We want a pendulum wall clock for living rooms and bedrooms, for people who like a swinging pendulum but don't want an old-fashioned box on the wall. It should look light and open, gold with black hands, with the wall showing around the pendulum. Plan on 20,000 a year. Keep it within 450 mm tall and 225 mm wide, standing out no more than 60 mm from the wall, and under 1 kg. The dial has to be at least 175 mm across so you can read it from the sofa. The bob should travel at least 40 mm from side to side and never touch anything, even after a hard nudge.

Owners won't wind it or regulate it. They set the time, change one ordinary household cell no more than twice a year, and that's it. No ticking, please. It hangs on a single 4 mm wall screw with a head up to 8 mm across. People will lay it face down on a table to change the cell, and the hands mustn't get touched. Someone will also tug it straight by the bottom, so a 30 N downward pull there mustn't leave it bent. It only ever lives in dry, heated rooms.

We're a normal clock and homeware maker: moulding, woodwork, turning, presswork, welding and a paint line in house, plus the usual outside people for castings, glass, plating, printing, wire and clock parts.

**Design reasoning**

**What the brief fixes**

The height limit rules out a slow pendulum: one that takes 1 s each way is 994 mm long. The cases that size the clock are a 30 N pull at its foot, the clock lying on its face, and the pendulum at the end of its swing.

**Design decisions**

1. **The pendulum does not keep the time.** A mechanical movement needs winding and regulating, which the brief excludes. I buy a quartz movement with its own magnetic pendulum drive, so one AA cell runs both. A separate drive at the foot would need its own cell or a wire to this one, and would be seen. The motor is a sweep type, because a once-a-second step is what ticks. The catalogue unit is 105 x 56 x 20 mm, gives 300 µN·m and takes a pendulum of up to 50 g.

2. **An open band instead of a case.** A steel back of 0.91 mm filling the whole outline would weigh 0.50 kg, against 0.22 kg for a round dial. It would bring the clock to about 1.20 kg and hide the wall. So the frame is one steel band, 400 x 200 x 53 mm, with half-round ends. The dial closes the top end and the pendulum swings in the open part.

3. **The foot pull sets the band's gauge.** Take the lower end as a ring pulled across its diameter: M = 0.318 x 30 N x 99.4 mm = 948 N·mm. A 53 x 1.21 mm section has Z = 12.9 mm³, which gives 73 MPa. DC01 steel can be counted on for 140 MPa. A 0.8 mm band would reach 168 MPa and could stay bent; a 2 mm band would weigh 0.85 kg and take the clock over 1 kg.

4. **Depth is a stack from table to wall.** With no glass, the band's front edge must guard the hands. The dial face lies 21 mm behind that edge, and the cap nut that holds the minute hand ends 3.5 mm inside it. With only 0.5 mm there, a soft surface, or the dial bending as a cell is pressed in, could bring the cap nut to the table. Behind the dial come the hanger, a rubber cushion and the movement. The movement's rearmost point, the setting wheel, is 7.9 mm from the wall.

5. **One hanger does three jobs.** The dial is 31 mm in front of the wall, so it can't reach the screw itself. A bent steel strap, 24 mm wide and 1.21 mm thick, runs from the movement's bush up behind the dial, back under the top of the band, and down to a keyhole flush with the band's rear edge.
   - It bridges the band's weld seam from inside.
   - Its foot has two cheeks, 56.6 mm apart, beside the 56 mm movement. The movement could otherwise turn in its round hole and tilt the pendulum's stops. Over 40 mm of cheek, 0.6 mm of play allows 0.9°.

6. **The bob is sized by the swing and the 50 g limit.** Its centre is 251 mm below the pivot, so a full swing takes about 1 s (2π√(0.251/9.81)). The bob is a 68 mm dome pressed from 0.91 mm steel, 28 g. The 2.5 mm rod adds 7 g. At the 10° stops the bob clears the band by 20 mm, or about 14 mm if the movement also sits 0.9° off and the rod leans through its play in the arm. An 85 mm bob would bring the pendulum to 51 g.

7. **The pendulum lifts off.** With the clock face down, an attached bob would drop toward the table and strain the movement's arm, so it comes off first. The rod's hook drops over a bar in the movement's swing arm, and its shank lies in a groove that carries the swing to it. Arm and hook stay hidden behind the dial. The hook's tip clears the dial's back by 3.1 mm. Lifted 8.5 mm and eased 7.5 mm back, the hook is off its bar, and the pendulum comes down and out at the front.

8. **The hands are light.** Both are 0.46 mm aluminium 5052-H32. The minute hand's imbalance is 108 µN·m and the hour hand's 69 µN·m. The same minute hand in steel would need 317 µN·m, more than the motor gives. The hands run 3 mm apart.
   - The hour hand has a drawn collar that grips the movement's tapered tube, so it can be turned to line up.
   - The minute hand sits on two flats under the cap nut.

9. **The dial is marked in the metal.** It is 197.4 mm across and fits the band with 0.09 mm all round. Eight coined rings mark the hours between the quarters; the quarters stay plain. The grooves are 0.25 mm deep, so 0.04 mm of paint doesn't fill them.

10. **A guard wire keeps the rod off the wall.** Without it, a hard push straight back would drive the rod onto the wall, 19 mm behind it. A 4 mm steel wire crosses the back of the band behind the bob's middle; above the bob, the soft rod would bend over it.
   - It lies 9 mm behind the rod, because the hook needs 6.4 mm to come off its bar.
   - I take a hard push as 15 N. On the wire's middle that is 15 N x 196 mm / 4 = 735 N·mm, or 117 MPa. The rod's own 2.5 mm wire would reach 479 MPa there.
   - The wire gives 0.9 mm, so the rod's foot goes back 9.9 x 167 / 133 = 12.4 mm and stays 6 mm off the wall.

**Making the pieces at 20,000 a year**

- **Band:** strip sheared from slit coil, both ends rolled, butt welded at the top and ground flush. This asks for one thickness and easy radii.
- **Dial:** blanked and pierced in one stroke. A second stroke coins the rings and presses down the rim's burr. A notch at the centre hole keys the dial in the die and in the welding jig, and the washer hides it.
- **Hanger:** progressive die with four bends. The keyhole stays 3.3 mm clear of the nearest bend, so the bend doesn't pull it out of shape.
- **Hands:** progressive dies, then black paint.
- **Bob:** blanked, drawn in one stroke and trimmed. This asks for a shallow dome with no undercut.
- **Rod:** soft C10C wire, straightened, cut and bent, because the hook's inside radius is only 1.5 mm.
- **Guard wire:** 4 mm C10C wire, straightened and cut square.
- **Bought:** the movement with its arm, magnet and contacts, the cushion, washer, nut and cap nut, and the AA cell.

**Order of assembly**

1. Weld the band's seam. Lay the dial face down on the jig's plug and keyed pin, stand the band round it, and put the hanger on the same pin.
2. Tack the dial from behind and the hanger along both edges of its top. Lay the guard wire across the band on the jig's two rests and tack its ends. Paint the four gold as one, so no weld burns paint.
3. Weld the rod across the back of the bob at the top and bottom of its rim, and paint them.
4. Put the cushion on the bush, and enter the movement from behind between the cheeks. Add washer and nut, hand tight plus an eighth of a turn, which squeezes the rubber by about 0.1 mm.
5. Press on the hour hand, lay on the minute hand, both at twelve, and screw on the cap nut.
6. Fit the cell, hook on the pendulum and run the clock for a day.

**Check against the brief**

| Target | Verdict |
|---|---|
| 450 x 225 x 60 mm at most | Met: 400 x 200 x 53 mm |
| Under 1 kg | Met: about 0.92 kg with cell |
| Dial 175 mm or more | Met: 197.4 mm |
| Open look, gold, black hands | Met: the washer and nut behind the hour hand are plain brass, since nickel would show silver against the gold |
| Bob travels 40 mm or more | To be tested: an expected 6° each way gives 52 mm |
| Bob touches nothing | Met in a free swing from side to side: about 14 mm at the worst stop. Missed for a hard push sideways against the stop: 15 N x 119 mm below the arm = 1,785 N·mm, or 1,160 MPa in the rod, which bends until the bob meets the band. The rod must be made stiffer or be stopped lower down. Met for a hard push straight back: the guard wire stops the rod with its foot 6 mm off the wall and the bob's rim 2.5 mm in front of the wire. Missed for a hard push on the bob's edge: 34 mm out from the rod, a twist of 4.2° closes those 2.5 mm, and the hook's 0.3 mm of play over the 4 mm that guide it allows as much. Either the bob must stand further off its rod or the hook must turn less, and how has to be worked out |
| No winding or regulating | Met: quartz |
| No ticking | To be tested by ear on samples |
| Half a year on one cell | To be tested: 2,500 mAh / 0.5 mA = 5,000 h, but the current is assumed |
| 4 mm screw, 8 mm head | Met: 4.5 mm slot, 9 mm entry |
| Hands safe face down | To be tested: at rest on a flat table the cap nut clears by 3.5 mm, but pressing the cell in bends the dial toward the table, and a soft surface comes up to meet it. Pressing a cell in on a thick tablecloth must be tried |
| 30 N pull at the foot | Not shown yet: the band is at 73 MPa, but with the clock's weight the screw carries 39 N, 30 mm behind the dial. That would put the hanger's strap alone at 200 MPa, so what the band takes off it must be worked out, and the strap thickened if that is too little. The hanger's tacks then need a pull test |
| Dry, heated rooms | Met: all the steel we make is painted |

**Pushes on the bob that still need a cure**

The model that follows has no cure yet for a push on the bob's edge, nor for one sideways against the stop. Both hold up its release.

**Weak spots**

- The hour rings are gold on gold and read by shadow, so they are fainter than the hands. Whether they read from the sofa must be tried on a painted dial; if they don't, they need black paint.
- The swing depends on the bought drive. Check its pivot friction, magnet gap and contact springs on the first sample.
- The pendulum must come off before the clock is laid down. The brief gives owners no such task, and nothing on the clock tells them yet: it needs a label that is seen before the clock is laid down, and the buyer has to be asked if that will do.
- The guard wire shows for 64 mm on both sides of the bob.

design.py (build123d, millimetres) builds the pieces and their assembly, and ends with product, the parts list, where each made piece names the folder of its shop programs. Its other words: bodies: what moves as one, the first standing still; joins: how the copies of a body hold; joints: a tree, each at 0 in the pose drawn; holds_by: the pair that keeps a setting, or hand, or load; flexible: thin and springy; stops: copies that meet at the end of a range; couples: gears, screws, belts and cables; order: each copy with the way it comes from, and how far; show: about six seconds of the product at work; stands: false if it is held, hung or bolted down; mounted: what a wall, door or bench holds; yearly: how many are made in a year; spec: the ratings, loads, sizes and flows of such a product.

FILE: design.py
"""Pendulum wall clock: an open steel band, a recessed dial and a bob, on a bought quartz pendulum movement."""
from math import acos, asin, atan2, cos, degrees, pi, radians, sin, sqrt, tan

from build123d import *


# Frame, dial and hanger
HEIGHT, WIDTH, DEPTH = 400, 200, 53
BAND_T, SHEET = 1.21, 0.91
DIAL_D, RECESS, EDGE_BREAK = 197.4, 21, 0.2
BUSH_HOLE = 8.5  # clears the movement's M8 bush
INDEX_W, INDEX_L = 2, 6  # a notch under the washer, for the keyed pin of the coining die and the welding jig
MARK_CIRCLE, MARK_D = 153, 5
MARK_DEPTH = 0.25
MARK_HOURS = [hour for hour in range(12) if hour % 3]
HANGER_W, HANGER_H, HANGER_T, HANGER_CORNER, BEND_R = 24, 25, BAND_T, 2, 1.2
CHEEK_L, CHEEK_H, PLAY = 40, 6, 0.3  # the cheeks flank the standard 56 mm case
KEY_D, KEY_SLOT, KEY_DROP, KEY_RISE = 9, 4.5, 16, 8  # keyhole for a 4 mm wall screw

# Hands; a _Y is a depth behind the front edge of the frame, on which the clock lies when it is face down
HOURS, MINUTES = 10, 8
HAND_T = 0.46
COLLAR_H, GRIP = 1, 0.05  # the hour hand's drawn collar, and its interference on the seat
HOUR_L, HOUR_W, HOUR_HUB, HOUR_Y = 53.5, 4, 10, 12
MINUTE_L, MINUTE_W, MINUTE_HUB, MINUTE_Y = 80, 2.8, 8, 8.5

# Pendulum, hanging plumb
ROD_D, ROD_Y = 2.5, 33
HOOK_R, HOOK_L, TIP_ANGLE, TIP_L = 2.75, 2.5, 30, 2  # the hook's tip is splayed to find its bar
BOB_D, BOB_H, BOB_EDGE, BOB_BELOW = 68, 7, 4, 211
GUARD_D, GUARD_GAP = 4, 9  # a wire across the back of the band; the gap lets the hook come off its bar

# Bought pendulum movement, with its fixings
CASE, CASE_H, CASE_T, CASE_R, WALL = 56, 105, 20, 3, 1.6
BUSH_D, BUSH_PITCH, BUSH_L = 8, 0.75, 9  # M8 x 0.75
NUT_AF, NUT_T, WASHER_D, WASHER_T = 10, 2, 14, 0.4
CUSHION_D, CUSHION_T, SQUEEZE = 16, 1, 0.1  # drawn free; an eighth of a turn of the nut squeezes it
HOUR_SEAT, TUBE_END_Y = 5.5, 9.5  # the movement's seat for the hour hand
TUBE_D, LEAD_IN, TAPER = 5.9, 0.2, 1 / 20  # the seat tapers, and is HOUR_SEAT across at the collar's end
SHAFT_D, MINUTE_SEAT, MINUTE_FLATS, STUD_L, RUN = 4, 3.5, 2.8, 2, 0.05  # its I-shaft with two flats
CAP_D, CAP_L, CAP_DOME, NECK_D, NECK_L = 7, 5, 2.6, 5, 2
CAP_THREAD, CAP_PITCH, CAP_THREAD_L, CAP_BORE_L = 2.5, 0.45, 2.6, 4  # M2.5, its full thread longer than the stud
MODULE, BACKLASH, WHEEL_T, WHEEL_Z = 0.4, 0.08, 1, 2
MINUTE_TEETH, IDLER_TEETH, PINION_TEETH, HOUR_TEETH = 15, 45, 12, 48  # motion work, 12 to 1
ARBOR_D, SETTER_D, SETTER_T, SETTER_ANGLE = 2, 12, 2, 30
CELL_D, CELL_L, PIP_D, PIP_L = 14.3, 50.3, 5.1, 1.2  # AA cell, IEC R6
BAY_L, BAY_W, BAY_BELOW, CELL_Z = 53, 14.6, 19.4, 12.6
CONTACT_W, CONTACT_T, CONTACT_GAP = 5, 0.3, 48.6  # drawn free, closer than the shortest AA cell
CONTACT_L, CONTACT_FOOT, CONTACT_TIP = 12, 3, 1  # each leaf springs from a foot in the case above the bay

# The movement's swing arm; a _DROP is measured down from the pivot
SWING, PIVOT_UP = 10, 40
SEAT_D, SEAT_DROP, SEAT_HEAD, EYE_PLAY = 9, 3.5, 13, 0.5
EYE_W = 2.5  # the rim of the arm's eye, which swings clear above the case
SEAT_R, SEAT_ANGLE = 1.5, 120  # rounder than the knife, which rolls in it without sliding
KNIFE_R, KNIFE_ANGLE, KNIFE_H, KNIFE_BACK = 0.4, 50, 3.5, 5
ARM_T, ARM_W, LOOP_TOP, LOOP_FOOT, LOOP_DROP, LOOP_R = 2.4, 3.5, 66, 90, 76, 10
MAGNET_D, MAGNET_T, MAGNET_DROP, AIR_GAP = 12, 3, 92, 1.5
CUP_D, CUP_H, POST_D, POST_H = 14, 6.5, 4, 5
STEM_W, STEM_DROP, HOOK_DROP, SLOT_H, FLARE = 10, 132, 118, 15, 3

MINUTE_ANGLE = 6 * MINUTES
HOUR_ANGLE = 30 * HOURS + MINUTE_ANGLE / 12
AXIS_Z = HEIGHT - WIDTH / 2
PIVOT_Z = AXIS_Z + PIVOT_UP
HANGER_Y = RECESS + SHEET
HANGER_TOP = sqrt((WIDTH / 2 - BAND_T) ** 2 - (HANGER_W / 2) ** 2)
HANGER_REACH = DEPTH - HANGER_Y
CHEEK_X = CASE / 2 + PLAY + HANGER_T
CASE_Y = HANGER_Y + HANGER_T + CUSHION_T - SQUEEZE
ARM_Y = ROD_Y - HOOK_R
KNIFE_FRONT = ARM_Y - CASE_Y - WALL - PLAY
SEAT_L = KNIFE_FRONT + KNIFE_BACK + 2 * PLAY
BOX_Z = ARM_Y + CUP_H + AIR_GAP - CASE_Y
POST_ANGLE = SWING + degrees(2 * asin((CUP_D + POST_D) / 4 / MAGNET_DROP))
GROOVE_W = ROD_D + PLAY
HOOK_Z = PIVOT_Z - HOOK_DROP - (HOOK_R - ROD_D / 2)
ROD_L = HOOK_Z - (AXIS_Z - BOB_BELOW - BOB_D / 2)
GUARD_Y = ROD_Y + ROD_D / 2 + GUARD_GAP + GUARD_D / 2
GUARD_Z = AXIS_Z - BOB_BELOW
GUARD_L = 2 * (sqrt((WIDTH / 2 - BAND_T) ** 2 - (WIDTH / 2 - GUARD_Z + GUARD_D / 2) ** 2) - RUN)
CENTRES = MODULE * (MINUTE_TEETH + IDLER_TEETH) / 2
IDLER_AT = Pos(0, CENTRES)
SETTER_AT = IDLER_AT * Pos(CENTRES * cos(radians(SETTER_ANGLE)), CENTRES * sin(radians(SETTER_ANGLE)))
CONTACTS_AT = [Pos(0, -BAY_BELOW, CELL_Z) * Rot(Y=turn) * Pos(BAY_L / 2, 0) for turn in (180, 0)]
UPPER_Z = WHEEL_Z + WHEEL_T + RUN
SIDES = (-1, 1)
ON_BASE = (Align.CENTER, Align.CENTER, Align.MIN)
UNDER = (Align.CENTER, Align.CENTER, Align.MAX)


def make_frame():
    # One strip with deburred edges; its butt seam at the top is welded, ground flush and not drawn
    with BuildPart() as frame:
        with BuildSketch():
            SlotOverall(HEIGHT, WIDTH, rotation=90)
            SlotOverall(HEIGHT - 2 * BAND_T, WIDTH - 2 * BAND_T, rotation=90, mode=Mode.SUBTRACT)
        extrude(amount=DEPTH)
    return frame.part


def make_dial():
    with BuildPart() as mark:
        with BuildSketch(Plane.XZ):
            with Locations((MARK_D / 2, 0)):
                Polygon((-MARK_DEPTH, 0), (0, -MARK_DEPTH), (MARK_DEPTH, 0), align=None)
        revolve()
    with BuildPart() as dial:
        with BuildSketch():
            Circle(DIAL_D / 2)
            Circle(BUSH_HOLE / 2, mode=Mode.SUBTRACT)
            with Locations((0, INDEX_L / 2)):
                SlotOverall(INDEX_L, INDEX_W, rotation=90, mode=Mode.SUBTRACT)
        extrude(amount=-SHEET)
        chamfer(dial.edges().group_by(SortBy.LENGTH)[-1], EDGE_BREAK)
        with Locations([Rot(Z=-30 * hour) * Pos(0, MARK_CIRCLE / 2) for hour in MARK_HOURS]):
            add(mark.part, mode=Mode.SUBTRACT)
    return dial.part


def keyhole():
    with BuildSketch() as hole:
        Circle(KEY_D / 2)
        SlotCenterPoint((0, KEY_RISE / 2), (0, KEY_RISE), KEY_SLOT)
    return hole.sketch


def make_hanger():
    """A strap from the bush up the dial's back, across the band's seam, and down to the keyhole. Its cheeks keep the movement upright."""
    strap = (0, 0), (HANGER_TOP, 0), (HANGER_TOP, HANGER_REACH), (HANGER_TOP - HANGER_H, HANGER_REACH)
    cradle = (-CHEEK_X, CHEEK_H), (-CHEEK_X, 0), (CHEEK_X, 0), (CHEEK_X, CHEEK_H)
    with BuildPart() as hanger:
        for plane, corners, width in (Plane.YZ, strap, HANGER_W), (Plane.XZ, cradle, CHEEK_L):
            with BuildSketch(plane):
                with BuildLine():
                    FilletPolyline(*corners, radius=BEND_R + HANGER_T)
                    offset(amount=HANGER_T, side=Side.LEFT)
                make_face()
            extrude(amount=width / 2, both=True)
        fillet(hanger.edges().filter_by(lambda edge: abs(edge.length - HANGER_T) < 0.01), HANGER_CORNER)
        Hole(BUSH_HOLE / 2)
        with BuildSketch(Plane.XY.offset(HANGER_REACH)), Locations((0, HANGER_TOP - KEY_DROP)):
            add(keyhole())
        extrude(amount=-HANGER_T, mode=Mode.SUBTRACT)
    return hanger.part


def hand_blank(length, width, hub):
    with BuildSketch() as blank:
        Circle(hub / 2)
        Rectangle(width, length, align=(Align.CENTER, Align.MIN))
    return blank.sketch


def make_hour_hand():
    """Its drawn collar is pushed up the hour tube's taper until it grips; the plastic gives."""
    with BuildPart() as hand:
        extrude(hand_blank(HOUR_L, HOUR_W, HOUR_HUB), -HAND_T)
        Cylinder((HOUR_SEAT - GRIP + HAND_T) / 2, HAND_T + COLLAR_H, align=UNDER)
        Hole((HOUR_SEAT - GRIP) / 2)
    return hand.part


def two_flats(play=0):
    """The section of the minute hand's seat."""
    with BuildSketch() as seat:
        Circle(MINUTE_SEAT / 2 + play)
        Rectangle(MINUTE_FLATS + 2 * play, SHAFT_D, mode=Mode.INTERSECT)
    return seat.sketch


def make_minute_hand():
    with BuildPart() as hand:
        with BuildSketch():
            add(hand_blank(MINUTE_L, MINUTE_W, MINUTE_HUB))
            add(two_flats(RUN), mode=Mode.SUBTRACT)
        extrude(amount=-HAND_T)
    return hand.part


def make_rod():
    """Its origin is where the hook leaves the shank."""
    with BuildPart() as rod:
        with BuildLine(Plane.YZ):
            Line((0, -ROD_L), (0, 0))
            CenterArc((-HOOK_R, 0), HOOK_R, 0, 180)
            Line((-2 * HOOK_R, 0), (-2 * HOOK_R, -HOOK_L))
            splay = CenterArc((-3 * HOOK_R, -HOOK_L), HOOK_R, 0, -TIP_ANGLE)
            PolarLine(splay @ 1, TIP_L, -90 - TIP_ANGLE)
        with BuildSketch(Plane.XY.offset(-ROD_L)):
            Circle(ROD_D / 2)
        sweep()
    return rod.part


def bob_form(inset=0):
    """The solid under the bob's face, or under a surface inset from it: a low crown that runs into a round edge."""
    reach = BOB_D / 2 - BOB_EDGE
    rise = BOB_H - BOB_EDGE
    slope = 2 * atan2(rise, reach)
    edge = BOB_EDGE - inset
    blend = (reach + edge * sin(slope), edge * cos(slope))
    with BuildPart() as form:
        with BuildSketch(Plane.XZ):
            with BuildLine():
                Polyline((0, BOB_H - inset), (0, 0), (reach + edge, 0))
                TangentArc((reach + edge, 0), blend, tangent=(0, 1))
                TangentArc((0, BOB_H - inset), blend, tangent=(1, 0))
            make_face()
        revolve()
    return form.part


def make_bob():
    with BuildPart() as bob:
        add(bob_form())
        add(bob_form(SHEET), mode=Mode.SUBTRACT)
    return bob.part


def make_guard():
    """It catches the rod behind the bob's middle. Its ends are cut square; the welds fill what the band's curve leaves."""
    with BuildPart() as guard:
        Cylinder(GUARD_D / 2, GUARD_L, rotation=(0, 90, 0))
    return guard.part


# Bought parts. The movement's have z toward the wall; its boards, coils, motor, reduction wheels and clutch are not drawn
def make_bush():
    """Its hexagonal foot is seated behind the case's front wall."""
    with BuildPart() as bush:
        with BuildSketch(Plane.XY.offset(WHEEL_Z - RUN)):
            RegularPolygon(NUT_AF / 2, 6, major_radius=False)
        extrude(amount=-WHEEL_T)
        with Locations((0, 0, WHEEL_T)):
            Cylinder(BUSH_D / 2, BUSH_L + WHEEL_T, align=UNDER)
        Hole(TUBE_D / 2 + RUN)
    return bush.part


def wedge(angle, radius):
    """A V with a rounded point, which lies where the knife's edge touches its seat."""
    apex = radius - KNIFE_R - radius / sin(radians(angle / 2))
    half = (KNIFE_H - apex) * tan(radians(angle / 2))
    with BuildSketch() as vee:
        Polygon((0, apex), (half, KNIFE_H), (-half, KNIFE_H), align=None)
        fillet(vee.vertices().sort_by(Axis.Y)[0], radius)
    return vee.sketch


def make_movement_case():
    """The arm's V seat stands above it. The closed box below holds the pendulum's coil and circuit; its two posts stop the arm."""
    seat = PIVOT_UP - SEAT_DROP
    with BuildPart() as case:
        with BuildSketch():
            RectangleRounded(CASE, CASE, CASE_R)
        extrude(amount=CASE_T)
        with BuildSketch():
            SlotCenterPoint((0, seat / 2), (0, seat), SEAT_HEAD)
        extrude(amount=WALL)
        with Locations((0, seat, WALL)):
            Cylinder(SEAT_D / 2, SEAT_L, align=ON_BASE)
            with Locations((0, 0, SEAT_L)):
                Cylinder(SEAT_HEAD / 2, WALL, align=ON_BASE)
        with BuildSketch(Plane.XY.offset(WALL)), Locations((0, PIVOT_UP)):
            add(wedge(SEAT_ANGLE, SEAT_R))
        extrude(amount=SEAT_L, mode=Mode.SUBTRACT)
        with BuildSketch(Plane.XY.offset(BOX_Z)):
            RectangleRounded(CASE, CASE_H - seat - SEAT_HEAD / 2, CASE_R, align=(Align.CENTER, Align.MAX))
        extrude(amount=CASE_T - BOX_Z)
        with Locations([Pos(0, PIVOT_UP, BOX_Z) * Rot(Z=side * POST_ANGLE) * Pos(0, -MAGNET_DROP) for side in SIDES]):
            Cylinder(POST_D / 2, POST_H, align=UNDER)
        add(make_bush(), mode=Mode.SUBTRACT)
        Cylinder(BUSH_D / 2, WHEEL_Z, align=ON_BASE, mode=Mode.SUBTRACT)
        with BuildSketch(Plane.XY.offset(WHEEL_Z - RUN)):
            with Locations(Pos(), IDLER_AT, SETTER_AT):
                Circle(MODULE * (HOUR_TEETH + 3) / 2)
            Rectangle(CASE - WALL, CASE - WALL, mode=Mode.INTERSECT)
        extrude(amount=2 * WHEEL_T + 3 * RUN, mode=Mode.SUBTRACT)
        with Locations(IDLER_AT * Pos(Z=WHEEL_T)):
            Cylinder(ARBOR_D / 2 + RUN, CASE_T / 2, align=ON_BASE, mode=Mode.SUBTRACT)
        with Locations(SETTER_AT * Pos(Z=CASE_T)):
            Cylinder(SETTER_D / 2 + PLAY, SETTER_T / 2, align=UNDER, mode=Mode.SUBTRACT)
            Cylinder(SHAFT_D / 2 + RUN, CASE_T - UPPER_Z, align=UNDER, mode=Mode.SUBTRACT)
        with Locations((0, -BAY_BELOW, CELL_Z - BAY_W / 2)):
            Box(BAY_L, BAY_W, CASE_T, align=ON_BASE, mode=Mode.SUBTRACT)
        with Locations(CONTACTS_AT):
            Box((BAY_L - CONTACT_GAP) / 2, CONTACT_L, CONTACT_W + 2 * PLAY, align=(Align.MAX, Align.MIN, Align.CENTER), mode=Mode.SUBTRACT)
            add(make_contact(), mode=Mode.SUBTRACT)
    return case.part


def make_swing_arm():
    """A loop round the case. The knife stands in an eye at its top; the stem below has the magnet, and a flared groove for the rod."""
    eye = SEAT_D + 2 * EYE_PLAY
    with BuildSketch() as opening:
        Polygon((-LOOP_FOOT / 2, -LOOP_DROP), (LOOP_FOOT / 2, -LOOP_DROP), (LOOP_TOP / 2, -SEAT_DROP), (-LOOP_TOP / 2, -SEAT_DROP), align=None)
        fillet(opening.vertices(), LOOP_R)
    with BuildPart() as arm:
        with BuildSketch():
            offset(opening.sketch, ARM_W)
            Rectangle(STEM_W, STEM_DROP, align=(Align.CENTER, Align.MAX))
            add(opening.sketch, mode=Mode.SUBTRACT)
            with Locations((0, -SEAT_DROP)):
                Circle(eye / 2 + EYE_W)
                SlotCenterToCenter(2 * SEAT_DROP * sin(radians(SWING)), eye, mode=Mode.SUBTRACT)
        extrude(amount=ARM_T / 2, both=True)
        with BuildSketch(Plane.XY.offset(-KNIFE_FRONT)):
            add(wedge(KNIFE_ANGLE, KNIFE_R))
        extrude(amount=KNIFE_FRONT + KNIFE_BACK)
        with BuildSketch(Plane.XZ.offset(STEM_DROP)):
            Polygon((GROOVE_W / 2, 0), (STEM_W / 2, 0), (STEM_W / 2, CUP_H), (GROOVE_W / 2 + FLARE, CUP_H), (GROOVE_W / 2, CUP_H - FLARE), align=None)
            mirror(about=Plane.YZ)
        extrude(amount=MAGNET_DROP - STEM_DROP)
        with BuildSketch(Plane.YZ), Locations((-HOOK_DROP, 0)):
            Polygon((0, 0), (-ARM_T, ARM_T / 2), (SLOT_H, ARM_T / 2), (SLOT_H, -ARM_T / 2), (-ARM_T, -ARM_T / 2), align=None)
        extrude(amount=GROOVE_W / 2, both=True, mode=Mode.SUBTRACT)
        with Locations((0, -MAGNET_DROP, CUP_H)):
            Cylinder(CUP_D / 2, CUP_H + ARM_T / 2, align=UNDER)
            Cylinder(MAGNET_D / 2, MAGNET_T, align=UNDER, mode=Mode.SUBTRACT)
    return arm.part


def gear(teeth, z, turn=90):
    """A 20 degree spur gear that stands on z, with one tooth at the angle turn."""
    pitch, pressure = MODULE * teeth / 2, radians(20)

    def flank(radius, side):
        roll = acos(min(1, pitch * cos(pressure) / radius))
        angle = (pi * MODULE / 2 - BACKLASH) / 2 / pitch + tan(pressure) - pressure - tan(roll) + roll
        return radius * cos(angle), side * radius * sin(angle)

    root, tip = pitch - 1.25 * MODULE, pitch + MODULE
    with BuildSketch() as tooth:
        with BuildLine():
            for side in SIDES:
                ThreePointArc(flank(root, side), flank(pitch, side), flank(tip, side))
            Line(flank(tip, -1), flank(tip, 1))
            Polyline(flank(root, -1), (root - MODULE, 0), flank(root, 1))
        make_face()
    with BuildPart() as wheel:
        with BuildSketch(Plane.XY.offset(z)):
            Circle(root)
            with PolarLocations(0, teeth, turn):
                add(tooth.sketch)
        extrude(amount=WHEEL_T)
    return wheel.part


def make_hour_tube():
    length = CASE_Y - BUSH_L - TUBE_END_Y
    tip = HOUR_SEAT - TAPER * (HOUR_Y + HAND_T + COLLAR_H - TUBE_END_Y)
    with BuildPart() as tube:
        add(gear(HOUR_TEETH, WHEEL_Z, 90 + 180 / HOUR_TEETH))
        with Locations((0, 0, -BUSH_L)):
            Cylinder(TUBE_D / 2, BUSH_L + WHEEL_Z, align=ON_BASE)
            Cone(tip / 2, (tip + TAPER * length) / 2, length, align=UNDER)
        chamfer(tube.edges().sort_by(Axis.Z)[0], LEAD_IN)
        Hole(SHAFT_D / 2 + 2 * RUN)
    return tube.part


def make_minute_shaft():
    shoulder = MINUTE_Y + HAND_T - CASE_Y
    with BuildPart() as shaft:
        add(gear(MINUTE_TEETH, UPPER_Z))
        with Locations((0, 0, shoulder)):
            Cylinder(SHAFT_D / 2, UPPER_Z - shoulder, align=ON_BASE)
            Cylinder(CAP_THREAD / 2, HAND_T + STUD_L, align=UNDER)
        with BuildSketch(Plane.XY.offset(shoulder)):
            add(two_flats(), rotation=MINUTE_ANGLE)
        extrude(amount=RUN - HAND_T)
    return shaft.part


def make_intermediate_wheel():
    with BuildPart() as wheel:
        add([gear(PINION_TEETH, WHEEL_Z), gear(IDLER_TEETH, UPPER_Z)])
        with Locations((0, 0, WHEEL_T + RUN)):
            Cylinder(ARBOR_D / 2, CASE_T / 2 - 2 * RUN, align=ON_BASE)
    return wheel.part


def make_setting_wheel():
    with BuildPart() as wheel:
        add(gear(MINUTE_TEETH, UPPER_Z))
        with Locations((0, 0, UPPER_Z)):
            Cylinder(SHAFT_D / 2, CASE_T - UPPER_Z, align=ON_BASE)
        with BuildSketch(Plane.XY.offset(CASE_T - SETTER_T / 2 + RUN)):
            Circle(SETTER_D / 2)
            with PolarLocations(SETTER_D / 2, 18):
                Circle(SETTER_T / 4, mode=Mode.SUBTRACT)
        extrude(amount=SETTER_T)
    return wheel.part


def make_contact():
    bow = (BAY_L - CONTACT_GAP) / 2 - CONTACT_T
    with BuildPart() as contact:
        with BuildSketch():
            with BuildLine():
                Polyline((-0.9 * bow, -CONTACT_TIP), (-bow, 0), (0, CONTACT_L), (0, CONTACT_L + CONTACT_FOOT))
                offset(amount=CONTACT_T, side=Side.LEFT)
            make_face()
        extrude(amount=CONTACT_W / 2, both=True)
    return contact.part


def ring(outer, bore, thickness):
    with BuildPart() as flat:
        Cylinder(outer / 2, thickness, align=ON_BASE)
        Hole(bore / 2)
    return flat.part


def make_cushion():
    return ring(CUSHION_D, BUSH_D + 2 * RUN, CUSHION_T)


def make_washer():
    return ring(WASHER_D, BUSH_D + 2 * RUN, WASHER_T)


def make_nut():
    with BuildPart() as nut:
        with BuildSketch():
            RegularPolygon(NUT_AF / 2, 6, major_radius=False, rotation=30)
        extrude(amount=NUT_T)
        Cone(NUT_AF / 2 + 2 * NUT_T, NUT_AF / 2, NUT_T, align=ON_BASE, mode=Mode.INTERSECT)
        Hole(BUSH_D / 2)
    return nut.part


def make_cap():
    """A dome nut that clamps the minute hand on its flats."""
    core = (CAP_THREAD - CAP_PITCH) / 2
    with BuildPart() as cap:
        with BuildSketch(Plane.XZ):
            with BuildLine():
                Polyline((0, CAP_L), (0, CAP_BORE_L), (core, CAP_BORE_L), (core, CAP_THREAD_L),
                         (CAP_THREAD / 2, CAP_THREAD_L), (CAP_THREAD / 2, 0), (NECK_D / 2, 0), (NECK_D / 2, NECK_L),
                         (CAP_D / 2, NECK_L), (CAP_D / 2, CAP_L - CAP_DOME))
                TangentArc((0, CAP_L), (CAP_D / 2, CAP_L - CAP_DOME), tangent=(1, 0))
            make_face()
        revolve()
    return cap.part

def make_cell():
    with BuildPart() as cell:
        Cylinder(CELL_D / 2, CELL_L - PIP_L, align=ON_BASE)
        Cylinder(PIP_D / 2, CELL_L, align=ON_BASE)
    return cell.part


def make_magnet():
    with BuildPart() as magnet:
        Cylinder(MAGNET_D / 2, MAGNET_T, align=UNDER)
    return magnet.part


def front(y, z=AXIS_Z):
    """A place on the middle line, with the piece's z toward the room."""
    return Plane((0, y, z), x_dir=(1, 0, 0), z_dir=(0, -1, 0)).location


def back(y, z=AXIS_Z):
    """A place on the middle line, with the piece's z toward the wall."""
    return Plane((0, y, z), x_dir=(-1, 0, 0), z_dir=(0, 1, 0)).location


def thread(male, d, pitch, start, end):
    return {"male": male, "d": d, "pitch": pitch, "from": [0, 0, start], "to": [0, 0, end]}


IN_CASE = back(CASE_Y)
IN_BAY = IN_CASE * Pos(0, -BAY_BELOW, CELL_Z)

if __name__ == "__main__":
    contact = make_contact()
    assembly = Compound(children=[
        back(0, HEIGHT / 2) * make_frame(),  # Frame-1
        front(RECESS) * make_dial(),  # Dial-1
        back(HANGER_Y) * make_hanger(),  # Hanger-1
        Pos(0, GUARD_Y, GUARD_Z) * make_guard(),  # Guard-1
        back(HANGER_Y + HANGER_T - SQUEEZE / 2) * make_cushion(),  # Cushion-1
        IN_CASE * make_movement_case(),  # Movement case-1
        IN_CASE * make_bush(),  # Bush-1
        IN_CASE * make_hour_tube(),  # Hour tube-1
        IN_CASE * make_minute_shaft(),  # Minute shaft-1
        IN_CASE * IDLER_AT * make_intermediate_wheel(),  # Intermediate wheel-1
        IN_CASE * SETTER_AT * make_setting_wheel(),  # Setting wheel-1
        *[IN_CASE * place * contact for place in CONTACTS_AT],  # Contact
        IN_BAY * Pos(CELL_L / 2, 0) * Rot(Y=-90) * make_cell(),  # Cell-1
        front(RECESS) * make_washer(),  # Washer-1
        front(RECESS - WASHER_T) * make_nut(),  # Nut-1
        front(HOUR_Y) * Rot(Z=-HOUR_ANGLE) * make_hour_hand(),  # Hour hand-1
        front(MINUTE_Y) * Rot(Z=-MINUTE_ANGLE) * make_minute_hand(),  # Minute hand-1
        front(MINUTE_Y) * make_cap(),  # Cap-1
        back(ARM_Y, PIVOT_Z) * make_swing_arm(),  # Swing arm-1
        back(ARM_Y + CUP_H, PIVOT_Z - MAGNET_DROP) * make_magnet(),  # Magnet-1
        Pos(0, ROD_Y, HOOK_Z) * make_rod(),  # Rod-1
        front(ROD_Y - ROD_D / 2, AXIS_Z - BOB_BELOW) * make_bob(),  # Bob-1
    ])

GOLD = "#cfa43a paint"
MOVEMENT = "silent sweep quartz pendulum clock movement 105 x 56 x 20, 1.5 V 0.5 mA, 300 uNm, for a pendulum to 50 g"
MOVEMENT_PARTS = ["Movement case-1", "Bush-1", "Hour tube-1", "Minute shaft-1", "Intermediate wheel-1", "Setting wheel-1",
                  "Contact-1", "Contact-2", "Swing arm-1", "Magnet-1"]
FROM_ROOM, FROM_WALL = [0, -1, 0], [0, 1, 0]
CLOCKWISE = [0, 1, 0]

product = {
    "name": "Pendulum wall clock",
    "yearly": 20000,
    "pieces": {
        "Frame": {"folder": "frame", "material": "steel DC01", "finish": GOLD},
        "Dial": {"folder": "dial", "material": "steel DC01", "finish": GOLD},
        "Hanger": {"folder": "hanger", "material": "steel DC01", "finish": GOLD},
        "Hour hand": {"folder": "hour_hand", "material": "aluminium 5052-H32", "finish": "black paint"},
        "Minute hand": {"folder": "minute_hand", "material": "aluminium 5052-H32", "finish": "black paint"},
        "Rod": {"folder": "rod", "material": "cold-heading steel C10C", "finish": GOLD},
        "Bob": {"folder": "bob", "material": "steel DC01", "finish": GOLD},
        "Guard": {"folder": "guard", "material": "cold-heading steel C10C", "finish": GOLD},
        "Movement case": {"bought": MOVEMENT, "material": "ABS", "finish": "black plastic", "grams": 36},
        "Bush": {"bought": MOVEMENT, "material": "brass C360", "finish": "brass", "threads": [thread(True, BUSH_D, BUSH_PITCH, 0, -BUSH_L)]},
        "Hour tube": {"bought": MOVEMENT, "material": "acetal (POM)", "finish": "grey plastic"},
        "Minute shaft": {"bought": MOVEMENT, "material": "brass C360", "finish": "brass",
                         "threads": [thread(True, CAP_THREAD, CAP_PITCH, MINUTE_Y + RUN - CASE_Y, MINUTE_Y - STUD_L - CASE_Y)]},
        "Intermediate wheel": {"bought": MOVEMENT, "material": "acetal (POM)", "finish": "white plastic"},
        "Setting wheel": {"bought": MOVEMENT, "material": "acetal (POM)", "finish": "black plastic"},
        "Contact": {"bought": MOVEMENT, "material": "spring steel", "finish": "nickel", "flexible": True},
        "Swing arm": {"bought": MOVEMENT, "material": "PC", "finish": "black plastic"},
        "Magnet": {"bought": MOVEMENT, "material": "ferrite", "finish": "dark grey paint", "grams": 1.7},
        "Cushion": {"bought": "clock movement rubber washer 8 x 16 x 1", "material": "rubber EPDM", "finish": "black rubber"},
        "Washer": {"bought": "clock movement washer 8 x 14 x 0.4", "material": "brass C260", "finish": "brass"},
        "Nut": {"bought": "clock movement nut M8 x 0.75, 10 across flats", "material": "brass C360", "finish": "brass",
                "threads": [thread(False, BUSH_D, BUSH_PITCH, 0, NUT_T)]},
        "Cap": {"bought": "clock movement cap nut M2.5, black", "material": "brass C360", "finish": "black paint",
                "threads": [thread(False, CAP_THREAD, CAP_PITCH, 0, CAP_THREAD_L)]},
        "Cell": {"bought": "CELL AA"},  # gripped by the sprung contacts
    },
    "bodies": {
        "frame": ["Frame-1"],
        "hour": ["Hour tube-1", "Hour hand-1"],
        "minute": ["Minute shaft-1", "Minute hand-1", "Cap-1"],
        "idler": ["Intermediate wheel-1"],
        "setter": ["Setting wheel-1"],
        "pendulum": ["Swing arm-1", "Magnet-1", "Rod-1", "Bob-1"],
    },
    "joins": [
        ["Dial-1", "Frame-1", "weld"],  # TIG tacks from behind; the dial lies on the jig's plug and keyed pin, the band stands round it
        ["Hanger-1", "Frame-1", "weld"],  # TIG tacks along both edges of its top, while it lies on the dial and the same pin
        ["Guard-1", "Frame-1", "weld"],  # TIG tacks at both ends, while it lies on the jig's rests
        ["Bob-1", "Rod-1", "weld"],  # resistance welds where the rod crosses the rim, top and bottom
        ["Hour hand-1", "Hour tube-1", "press"],
        ["Rod-1", "Swing arm-1", "rests"],  # hooked on; the groove passes the swing, and its slight rocking to the wall and back is left out
    ],
    "joints": [
        {"name": "minute", "type": "hinge", "on": "frame", "moves": "minute", "at": [0, CASE_Y, AXIS_Z], "axis": CLOCKWISE,
         "holds_by": ["Minute shaft-1", "Movement case-1"]},  # the motor holds and turns it through a friction clutch
        {"name": "hour", "type": "hinge", "on": "frame", "moves": "hour", "at": [0, CASE_Y, AXIS_Z], "axis": CLOCKWISE},
        {"name": "idler", "type": "hinge", "on": "frame", "moves": "idler", "at": (IN_CASE * IDLER_AT).position, "axis": CLOCKWISE},
        {"name": "setter", "type": "hinge", "on": "frame", "moves": "setter", "at": (IN_CASE * SETTER_AT).position, "axis": CLOCKWISE},
        {"name": "swing", "type": "hinge", "on": "frame", "moves": "pendulum", "at": [0, ARM_Y, PIVOT_Z], "axis": CLOCKWISE,
         "range": [-SWING, SWING], "holds_by": "load"},  # nudged by hand, driven by the coil, returned by its weight; the knife rolls
    ],
    "stops": [{"joint": "swing", "at": side * SWING, "between": ["Swing arm-1", "Movement case-1"]} for side in SIDES],
    "couples": [
        {"follows": "idler", "drive": "minute", "ratio": -MINUTE_TEETH / IDLER_TEETH, "between": ["Intermediate wheel-1", "Minute shaft-1"]},
        {"follows": "hour", "drive": "idler", "ratio": -PINION_TEETH / HOUR_TEETH, "between": ["Hour tube-1", "Intermediate wheel-1"]},
        {"follows": "setter", "drive": "idler", "ratio": -IDLER_TEETH / MINUTE_TEETH, "between": ["Setting wheel-1", "Intermediate wheel-1"]},
    ],
    "order": [
        {"put": ["Frame-1"]},
        {"put": ["Dial-1"], "from": FROM_WALL, "travel": 40},
        {"put": ["Hanger-1"], "from": FROM_WALL, "travel": 40},
        {"put": ["Guard-1"], "from": FROM_WALL, "travel": 40},  # then the four are painted as one
        {"group": "movement", "steps": [{"put": MOVEMENT_PARTS}, {"put": ["Cushion-1"], "from": FROM_ROOM, "travel": 25}]},
        {"put": ["@movement"], "from": FROM_WALL, "travel": 55},
        {"put": ["Washer-1"], "from": FROM_ROOM, "travel": 25},
        {"put": ["Nut-1"], "from": FROM_ROOM, "travel": 25},
        {"put": ["Hour hand-1"], "from": FROM_ROOM, "travel": 15},
        {"put": ["Minute hand-1"], "from": FROM_ROOM, "travel": 10},
        {"put": ["Cap-1"], "from": FROM_ROOM, "travel": 10},
        {"put": ["Cell-1"], "from": FROM_WALL, "travel": 30},
        {"group": "pendulum", "steps": [{"put": ["Rod-1"]}, {"put": ["Bob-1"], "from": FROM_ROOM, "travel": 10}]},
        {"put": ["@pendulum"], "path": [[0, 0, 8.5], [0, 7.5, 0], [0, 0, -40], [0, -60, 0]]},  # in front of the guard
    ],
    "show": [{"move": {"swing": 6 * (-1) ** beat, "minute": 30 * beat}, "seconds": 0.5} for beat in range(1, 13)],
    "stands": False,
    "mounted": ["Hanger-1"],  # its keyhole hangs on a wall screw, and the foot of the band leans on the wall
    "spec": {"size": [WIDTH, None, HEIGHT], "volts": 1.5, "run_hours": 4400,
             "loads": [{"on": "Frame-1", "newtons": 30, "way": [0, 0, -1], "at": [0, DEPTH / 2, BAND_T]}]},
}
